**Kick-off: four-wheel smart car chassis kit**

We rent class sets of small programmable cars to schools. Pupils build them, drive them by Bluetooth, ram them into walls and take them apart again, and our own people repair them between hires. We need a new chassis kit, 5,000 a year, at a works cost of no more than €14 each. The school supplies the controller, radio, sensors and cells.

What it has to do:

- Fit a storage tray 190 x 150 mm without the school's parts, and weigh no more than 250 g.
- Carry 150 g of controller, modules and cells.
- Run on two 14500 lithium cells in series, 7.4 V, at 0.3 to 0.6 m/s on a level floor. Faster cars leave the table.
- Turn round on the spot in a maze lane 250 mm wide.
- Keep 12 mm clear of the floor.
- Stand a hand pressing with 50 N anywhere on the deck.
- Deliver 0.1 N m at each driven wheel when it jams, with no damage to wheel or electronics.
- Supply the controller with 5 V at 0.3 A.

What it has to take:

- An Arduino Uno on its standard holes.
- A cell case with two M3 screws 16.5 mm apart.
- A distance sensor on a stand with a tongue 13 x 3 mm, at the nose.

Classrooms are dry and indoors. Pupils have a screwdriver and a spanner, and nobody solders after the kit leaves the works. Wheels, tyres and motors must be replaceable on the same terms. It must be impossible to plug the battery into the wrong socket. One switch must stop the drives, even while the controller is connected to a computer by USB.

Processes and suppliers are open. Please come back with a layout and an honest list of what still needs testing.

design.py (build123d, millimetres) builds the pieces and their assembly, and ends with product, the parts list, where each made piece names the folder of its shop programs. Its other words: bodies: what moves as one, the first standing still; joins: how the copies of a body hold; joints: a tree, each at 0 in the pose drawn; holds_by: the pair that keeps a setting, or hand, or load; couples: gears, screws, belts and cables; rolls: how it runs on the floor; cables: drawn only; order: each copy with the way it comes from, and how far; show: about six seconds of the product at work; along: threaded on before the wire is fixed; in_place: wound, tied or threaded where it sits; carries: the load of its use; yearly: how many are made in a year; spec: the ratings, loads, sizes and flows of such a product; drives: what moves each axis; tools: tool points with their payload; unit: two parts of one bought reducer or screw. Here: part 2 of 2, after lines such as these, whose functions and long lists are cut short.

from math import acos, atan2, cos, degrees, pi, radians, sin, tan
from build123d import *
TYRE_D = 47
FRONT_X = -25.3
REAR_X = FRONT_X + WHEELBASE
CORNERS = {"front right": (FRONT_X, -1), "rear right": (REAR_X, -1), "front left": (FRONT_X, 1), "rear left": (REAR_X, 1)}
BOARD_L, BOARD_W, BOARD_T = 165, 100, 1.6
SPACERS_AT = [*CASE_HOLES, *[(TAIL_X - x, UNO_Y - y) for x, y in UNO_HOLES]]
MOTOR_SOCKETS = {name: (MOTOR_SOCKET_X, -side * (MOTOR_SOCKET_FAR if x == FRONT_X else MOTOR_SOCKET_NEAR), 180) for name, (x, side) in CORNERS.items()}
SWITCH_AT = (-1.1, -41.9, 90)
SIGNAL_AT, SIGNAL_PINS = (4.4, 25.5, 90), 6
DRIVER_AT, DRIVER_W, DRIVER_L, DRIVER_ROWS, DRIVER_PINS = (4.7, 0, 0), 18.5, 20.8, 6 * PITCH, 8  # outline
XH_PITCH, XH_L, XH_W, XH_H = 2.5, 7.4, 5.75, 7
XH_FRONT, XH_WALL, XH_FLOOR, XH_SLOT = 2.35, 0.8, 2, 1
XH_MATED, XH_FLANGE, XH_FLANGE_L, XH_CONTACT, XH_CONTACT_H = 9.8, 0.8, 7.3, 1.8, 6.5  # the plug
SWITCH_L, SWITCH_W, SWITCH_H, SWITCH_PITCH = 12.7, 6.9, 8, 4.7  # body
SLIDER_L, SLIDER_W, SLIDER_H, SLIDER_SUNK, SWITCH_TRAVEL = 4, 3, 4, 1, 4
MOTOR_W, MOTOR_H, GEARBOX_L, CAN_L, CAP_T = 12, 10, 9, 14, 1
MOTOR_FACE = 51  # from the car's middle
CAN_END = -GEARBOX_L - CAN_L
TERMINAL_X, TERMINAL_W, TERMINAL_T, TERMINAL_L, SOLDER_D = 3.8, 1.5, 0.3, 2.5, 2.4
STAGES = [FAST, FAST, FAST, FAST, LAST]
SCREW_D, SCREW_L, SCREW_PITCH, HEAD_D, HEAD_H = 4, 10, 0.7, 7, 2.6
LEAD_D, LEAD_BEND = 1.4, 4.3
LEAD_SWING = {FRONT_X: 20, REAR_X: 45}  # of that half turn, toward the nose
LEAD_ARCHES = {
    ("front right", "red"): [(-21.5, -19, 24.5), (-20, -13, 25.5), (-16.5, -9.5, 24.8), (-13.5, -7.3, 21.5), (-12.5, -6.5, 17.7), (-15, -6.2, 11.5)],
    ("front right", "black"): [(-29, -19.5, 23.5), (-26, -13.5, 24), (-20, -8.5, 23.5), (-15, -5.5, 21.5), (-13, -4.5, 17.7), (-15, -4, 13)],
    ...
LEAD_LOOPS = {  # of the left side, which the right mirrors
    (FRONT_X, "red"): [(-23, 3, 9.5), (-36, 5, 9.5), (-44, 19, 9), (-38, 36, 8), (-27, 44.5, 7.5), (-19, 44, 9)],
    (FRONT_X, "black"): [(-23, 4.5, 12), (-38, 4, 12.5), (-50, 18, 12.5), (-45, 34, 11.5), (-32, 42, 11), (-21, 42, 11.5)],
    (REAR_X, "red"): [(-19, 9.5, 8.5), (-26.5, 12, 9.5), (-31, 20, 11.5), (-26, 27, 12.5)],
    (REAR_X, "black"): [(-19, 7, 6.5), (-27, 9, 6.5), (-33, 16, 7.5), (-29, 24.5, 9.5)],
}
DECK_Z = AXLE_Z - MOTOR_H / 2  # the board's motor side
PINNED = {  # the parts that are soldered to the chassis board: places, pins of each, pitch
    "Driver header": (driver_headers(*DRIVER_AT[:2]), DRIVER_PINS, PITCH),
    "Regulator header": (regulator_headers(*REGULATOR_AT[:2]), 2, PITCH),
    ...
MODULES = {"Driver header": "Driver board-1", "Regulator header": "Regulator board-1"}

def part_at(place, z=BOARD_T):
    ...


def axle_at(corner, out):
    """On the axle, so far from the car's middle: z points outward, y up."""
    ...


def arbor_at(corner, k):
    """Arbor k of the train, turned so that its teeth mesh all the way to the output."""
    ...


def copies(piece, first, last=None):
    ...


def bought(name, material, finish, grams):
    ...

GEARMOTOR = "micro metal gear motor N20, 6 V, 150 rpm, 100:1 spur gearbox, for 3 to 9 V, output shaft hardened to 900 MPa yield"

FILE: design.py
RATED_TORQUE, PEAK_TORQUE, WHEEL_SPEED = 0.034, 0.1, 900  # N m steadily and stalled on 7.4 V; degrees a second, unloaded on 6 V
SOCKET = "JST XH socket B2B-XH-A, 2 pins, 2.5 mm, 3 A"
LATCHED_SOCKET = "JST XA socket B02B-XASK-1, 2 pins, 2.5 mm, 3 A"
SOLDER = "lead-free solder Sn99.3Cu0.7"
PLUG = "JST XH plug XHP-2 with crimp contacts, 3 A"
SWITCH = "slide switch SPDT, 12.7 x 6.9, 4 mm travel, lever 4, 3 A"
CAPACITOR = "electrolytic capacitor 100 uF 16 V, 6.3 x 7"
HEADER = "break-away male header, {} pins at 2.54 mm, tails cropped"
ARBOR_NAMES = ["rotor", "first gear", "second gear", "third gear", "fourth gear", "wheel"]
ARBOR_PIECES = ["Rotor", "First gear", "Second gear", "Third gear", "Fourth gear", "Output shaft"]
NUMBERED = list(enumerate(CORNERS, 1))


def arbor_copies(n):
    return [[f"Rotor-{n}", f"Rotor winding-{n}"], *[[f"{piece}-{n}"] for piece in ARBOR_PIECES[1:]]]


def gearmotor_copies(n):
    once = [f"{piece}-{n}" for piece in ("Motor can", "Motor end cap", "Gearbox frame")]
    twice = [copies(piece, 2 * n - 1, 2 * n) for piece in ("Motor magnet", "Motor brush terminal", "Rotor bush", "Gearbox fastener", "Gear pin")]
    return once + sum(twice + arbor_copies(n), [])


def hub_bolts(piece, n):
    return copies(piece, 2 * (n + len(CORNERS)) - 1, 2 * (n + len(CORNERS)))


def wheel_copies(n):
    return [f"Rim-{n}", f"Tyre-{n}", f"Hub plate-{n}", *hub_bolts("Screw", n), *hub_bolts("Nut", n)]


def drive_steps(n, corner):
    """The motor goes into its clamp, the clamp onto its pegs; then each nut is held on its ear while its screw is driven."""
    bolts = [step for k in (2 * n - 1, 2 * n) for step in ({"put": [f"Nut-{k}"], "from": ABOVE, "travel": 15}, {"put": [f"Screw-{k}"], "from": BELOW, "travel": 20})]
    return [
        {"group": f"{corner} drive", "steps": [{"put": gearmotor_copies(n)}, {"put": [f"Motor clamp-{n}"], "from": ABOVE, "travel": 20}]},
        {"put": [f"@{corner} drive"], "from": ABOVE, "travel": 20},
        *bolts,
    ]


def wheel_steps(n, corner):
    out = [0, CORNERS[corner][1], 0]
    inward = [0, -CORNERS[corner][1], 0]
    return [
        {"group": f"{corner} wheel", "steps": [
            {"put": [f"Rim-{n}"]},
            {"put": [f"Tyre-{n}"], "from": out, "travel": 20},  # its lip is pulled over the rim
            {"put": [f"Hub plate-{n}"], "from": out, "travel": 20},
            {"put": hub_bolts("Screw", n), "from": inward, "travel": 20},
            {"put": hub_bolts("Nut", n), "from": out, "travel": 15},
        ]},
        {"put": [f"@{corner} wheel"], "from": out, "travel": 25},
    ]


def unit_pins(part, n):
    each = PINNED[part][1]
    return copies(f"{part} pin", each * (n - 1) + 1, each * n)


def unit_steps(part, *more):
    return [{"put": [f"{part}-{n}", *unit_pins(part, n), *more], "from": BELOW, "travel": 20} for n in range(1, len(PINNED[part][0]) + 1)]


def lead(corner, colour):
    """From a motor's terminal to its contact in the plug; red is pin 1."""
    x, side = CORNERS[corner]
    pole, inward = (1 if colour == "red" else -1), Vector(0, -side, 0)
    terminal = (axle_at(corner, MOTOR_FACE) * Pos(pole * TERMINAL_X, 0, CAN_END - CAP_T - TERMINAL_L)).position
    mouth, contact = ((part_at(MOTOR_SOCKETS[corner]) * Pos(-pole * XH_PITCH / 2, 0, z)).position for z in (XH_MATED, XH_FLOOR + XH_CONTACT_H))
    loop = [(a, side * b, c) for a, b, c in LEAD_LOOPS[x, colour]]
    aside = Vector(-sin(radians(LEAD_SWING[x])), side * cos(radians(LEAD_SWING[x])), 0)
    way = Spline(terminal, *LEAD_ARCHES[corner, colour], *loop, mouth + (3 * aside + Vector(ABOVE)) * LEAD_BEND, tangents=(inward, -aside), tangent_scalars=(1, 1))
    steps = round(way.length / 4)
    dip = TangentArc(way @ 1, mouth + 2 * aside * LEAD_BEND, tangent=-aside)
    rise = TangentArc(dip @ 1, mouth, tangent=BELOW)
    spots = [(way, k / steps) for k in range(steps + 1)] + [(dip, k / 3) for k in range(1, 4)] + [(rise, k / 6) for k in range(1, 7)]
    through = [["chassis", list(curve @ at), list(curve % at)] for curve, at in spots]
    return {"d": LEAD_D, "finish": f"{colour} plastic", "through": [*through, ["chassis", list(contact), ABOVE]]}


ABOVE, BELOW = [0, 0, 1], [0, 0, -1]
ALL_PINS = [(part, n, pin) for part, (places, _, _) in PINNED.items() for n in range(1, len(places) + 1) for pin in unit_pins(part, n)]
SWITCH_JOINTS = copies("Switch solder joint", 1, PINNED["Power switch"][1])
SPACERS = copies("Spacer", 1, len(SPACERS_AT))
SEAMS = [(pin, MODULES[part]) for part, _, pin in ALL_PINS if part in MODULES] + [(pin, "Chassis board-1") for _, _, pin in ALL_PINS]
SOLDER_JOINTS = copies("Solder joint", 1, len(SEAMS) - len(SWITCH_JOINTS)) + SWITCH_JOINTS

product = {
    "name": "Four-wheel chassis kit",
    "yearly": 5000,
    "pieces": {
        "Chassis board": {"folder": "chassis_board", "material": "FR4", "finish": "#1a5c8e plastic"},
        "Driver board": {"folder": "driver_board", "material": "FR4", "finish": "#c0281e plastic"},
        "Regulator board": {"folder": "regulator_board", "material": "FR4", "finish": "#2f7d3a plastic"},
        "Motor clamp": {"folder": "motor_clamp", "material": "ABS", "finish": "#2f80ee plastic"},
        "Rim": {"folder": "rim", "material": "ABS", "finish": "#1a50d2 plastic"},
        "Hub plate": {"folder": "hub_plate", "material": "ABS", "finish": "#2f80ee plastic"},
        "Tyre": {"folder": "tyre", "material": "rubber NR", "finish": "black rubber"},
        "Screw": bought("pan head screw M4x10, cross recess, JIS B 1111, with nylon locking patch", "steel", "nickel", 1.5)
        | {"threads": [{"male": True, "d": SCREW_D, "pitch": SCREW_PITCH, "from": [0, 0, 0], "to": [0, 0, -SCREW_L]}]},
        "Nut": {"bought": "ISO4032 M4", "finish": "nickel"},
        "Spacer": bought("round threaded spacer M3, 5 mm across, 6 mm high, tinned for soldering", "brass", "tin", 0.7),
        "Motor can": bought(GEARMOTOR, "steel", "zinc steel", 2.1),
        "Motor magnet": bought(GEARMOTOR, "ferrite", "dark grey plastic", 0.5),
        "Motor end cap": bought(GEARMOTOR, "PA6", "black plastic", 0.2),
        "Motor brush terminal": bought(GEARMOTOR, "phosphor bronze", "tin", 0.1),
        "Rotor bush": bought(GEARMOTOR, "sintered bronze", "bronze", 0.05),
        "Rotor": bought(GEARMOTOR, "steel", "steel", 1.4),
        "Rotor winding": bought(GEARMOTOR, "copper", "copper", 0.5),
        "Gearbox frame": bought(GEARMOTOR, "brass", "brass", 2.4),
        "Gearbox fastener": bought(GEARMOTOR, "steel", "steel", 0.05),
        "Gear pin": bought(GEARMOTOR, "steel", "steel", 0.04),
        **{piece: bought(GEARMOTOR, "steel", "blackened steel", 0.12) for piece in ARBOR_PIECES[1:-1]},
        "Output shaft": bought(GEARMOTOR, "steel", "steel", 0.8),
        "Socket": bought(SOCKET, "PA6", "white plastic", 0.18),
        "Socket pin": bought(SOCKET, "brass", "tin", 0.03),
        "Battery socket": bought(LATCHED_SOCKET, "PA6", "white plastic", 0.25),
        "Battery socket pin": bought(LATCHED_SOCKET, "brass", "tin", 0.03),
        "Plug": bought(PLUG, "PA6", "white plastic", 0.17),
        "Plug contact": bought(PLUG, "phosphor bronze", "tin", 0.05),
        "Driver header": bought(HEADER.format(DRIVER_PINS), "PBT-GF30", "yellow plastic", 0.16),
        "Driver header pin": bought(HEADER.format(DRIVER_PINS), "brass", "tin", 0.025),
        "Regulator header": bought(HEADER.format(2), "PBT-GF30", "black plastic", 0.04),
        "Regulator header pin": bought(HEADER.format(2), "brass", "tin", 0.025),
        "Signal header": bought(HEADER.format(SIGNAL_PINS), "PBT-GF30", "black plastic", 0.12),
        "Signal header pin": bought(HEADER.format(SIGNAL_PINS), "brass", "tin", 0.04),
        "Power switch": bought(SWITCH, "PA6", "black plastic", 1.1),
        "Power switch pin": bought(SWITCH, "brass", "tin", 0.012),
        "Power switch slider": bought(SWITCH, "acetal (POM)", "black plastic", 0.1),
        "Capacitor": bought(CAPACITOR, "aluminium", "black plastic", 0.35),
        "Capacitor pin": bought(CAPACITOR, "copper", "tin", 0.005),
        "Solder joint": bought(SOLDER, "tin", "tin", 0.01),
        "Switch solder joint": bought(SOLDER, "tin", "tin", 0.03),
    },
    "bodies": {
        "chassis": ["Chassis board-1"],
        **{f"{corner} {name}": body + (wheel_copies(n) if name == "wheel" else []) for n, corner in NUMBERED for name, body in zip(ARBOR_NAMES, arbor_copies(n))},
        "slider": ["Power switch slider-1"],
    },
    "joins": [
        *[[pin, board, "solder"] for pin, board in SEAMS],
        *[[joint, board, "solder"] for joint, (_, board) in zip(SOLDER_JOINTS, SEAMS)],
        *[[pin, f"{part}-{n}", "press"] for part, n, pin in ALL_PINS if part not in ("Power switch", "Capacitor")],
        *[[f"Plug-{n}", f"Socket-{n}", "press"] for n, _ in NUMBERED],  # a friction lock, pulled out by hand
        *[[f"Hub plate-{n}", f"Output shaft-{n}", "press"] for n, _ in NUMBERED],
        *[[f"Tyre-{n}", f"Rim-{n}", "press"] for n, _ in NUMBERED],  # stretched over it
        *[[spacer, "Chassis board-1", "solder"] for spacer in SPACERS],
    ],
    "joints": [
        *[{"name": f"{corner} {name}", "type": "hinge", "on": "chassis", "moves": f"{corner} {name}", "at": list(arbor_at(corner, k).position), "axis": [0, -1, 0]}
          for corner in CORNERS for k, name in reversed(list(enumerate(ARBOR_NAMES)))],
        {"name": "power switch", "type": "slide", "on": "chassis", "moves": "slider", "at": list(part_at(SWITCH_AT, BOARD_T + SWITCH_H).position), "axis": [0, -1, 0],
         "range": [0, SWITCH_TRAVEL], "holds_by": ["Power switch slider-1", "Power switch-1"]},
    ],
    "couples": [
        {"follows": f"{corner} {ARBOR_NAMES[k]}", "drive": f"{corner} {ARBOR_NAMES[k + 1]}", "ratio": -wheel / pinion,
         "between": [f"{ARBOR_PIECES[k]}-{n}", f"{ARBOR_PIECES[k + 1]}-{n}"], "unit": True}
        for n, corner in NUMBERED for k, (_, pinion, wheel, _) in reversed(list(enumerate(STAGES)))
    ],
    "drives": [{"joint": f"{corner} wheel", "by": [f"Motor can-{n}", f"Rotor-{n}"], "rated": RATED_TORQUE, "peak": PEAK_TORQUE, "speed": WHEEL_SPEED, "brake": False} for n, corner in NUMBERED],
    "rolls": {"along": [-1, 0, 0], "wheels": [[f"{corner} wheel", f"Tyre-{n}"] for n, corner in NUMBERED]},
    "tools": [{"on": "Chassis board-1", "at": [(FRONT_X + REAR_X) / 2, 0, DECK_Z], "payload_kg": 0.15}],
    # Battery rail: 7.4 V (8.4 full), 1.1 A at the rated torque and 2.4 A at a start, from the owner's two protected 14500 cells at Battery socket-1, through the slide switch.
    # Ahead of the switch the chassis board has a resettable fuse (holds 1.5 A, trips at 3), and a diode that trips it if the cells are reversed
    # Motor rail: the switched battery, into the TB6612FNG on the driver board, which works with 1 A a channel (3.2 A in pulses); two stalled motors take 1 A.
    # Each motor has a resettable fuse of its own, which holds 0.2 A (the rated torque takes 0.18) and trips when a jammed motor keeps its 0.5 A
    # Logic rail: 5 V, 0.5 A, from the regulator board to the driver's logic, to Socket-5 and to the spare pads. Plus is pin 1 of every socket.
    # A diode feeds the regulator, so a controller on USB can't feed the motor rail back through it: the switch always stops the drives
    # Channel A drives the right motors through Socket-1 and -2, channel B the left through Socket-3 and -4; each motor has a red and a black 26 AWG lead (2 A).
    # The owner's controller gives direction and speed at the six-pin header. There are no brakes, encoders, sensors or fans.
    "cables": [lead(corner, colour) for corner in CORNERS for colour in ("red", "black")],  # they come soldered and crimped; each plug goes through its hole before it is plugged in
    "carries": [{"on": ["Chassis board-1"], "newtons": 1.5}],  # controller, modules and cells; in use the car lies the other way up
    "order": [
        {"put": ["Chassis board-1"]},
        {"put": SPACERS, "from": BELOW, "travel": 20},
        *unit_steps("Driver header"),
        *unit_steps("Regulator header"),
        {"put": list(MODULES.values()), "from": BELOW, "travel": 20},
        *unit_steps("Signal header"),
        *unit_steps("Capacitor"),
        *unit_steps("Socket"),
        *unit_steps("Battery socket"),
        *unit_steps("Power switch", "Power switch slider-1"),
        {"put": SOLDER_JOINTS, "in_place": "poured"},  # it flows round each pin
        *[step for n, corner in NUMBERED for step in drive_steps(n, corner)],
        *[step for n, corner in NUMBERED for step in wheel_steps(n, corner)],
        *[{"put": [f"Plug-{n}", *copies("Plug contact", 2 * n - 1, 2 * n)], "from": BELOW, "travel": 20} for n, _ in NUMBERED],
    ],
    "show": [
        {"move": {"power switch": SWITCH_TRAVEL}, "seconds": 0.5},
        {"move": {"roll": 300}, "seconds": 2},
        {"move": {"roll": -100}, "seconds": 2.5},
        {"move": {"roll": 0}, "seconds": 1},
    ],
    "spec": {
        "size": [BOARD_L, 130, TYRE_D], "grams": 197.7, "volts": 7.4,
        "loads": [{"joint": f"{corner} wheel", "newton_metres": PEAK_TORQUE} for corner in CORNERS],
    },
}
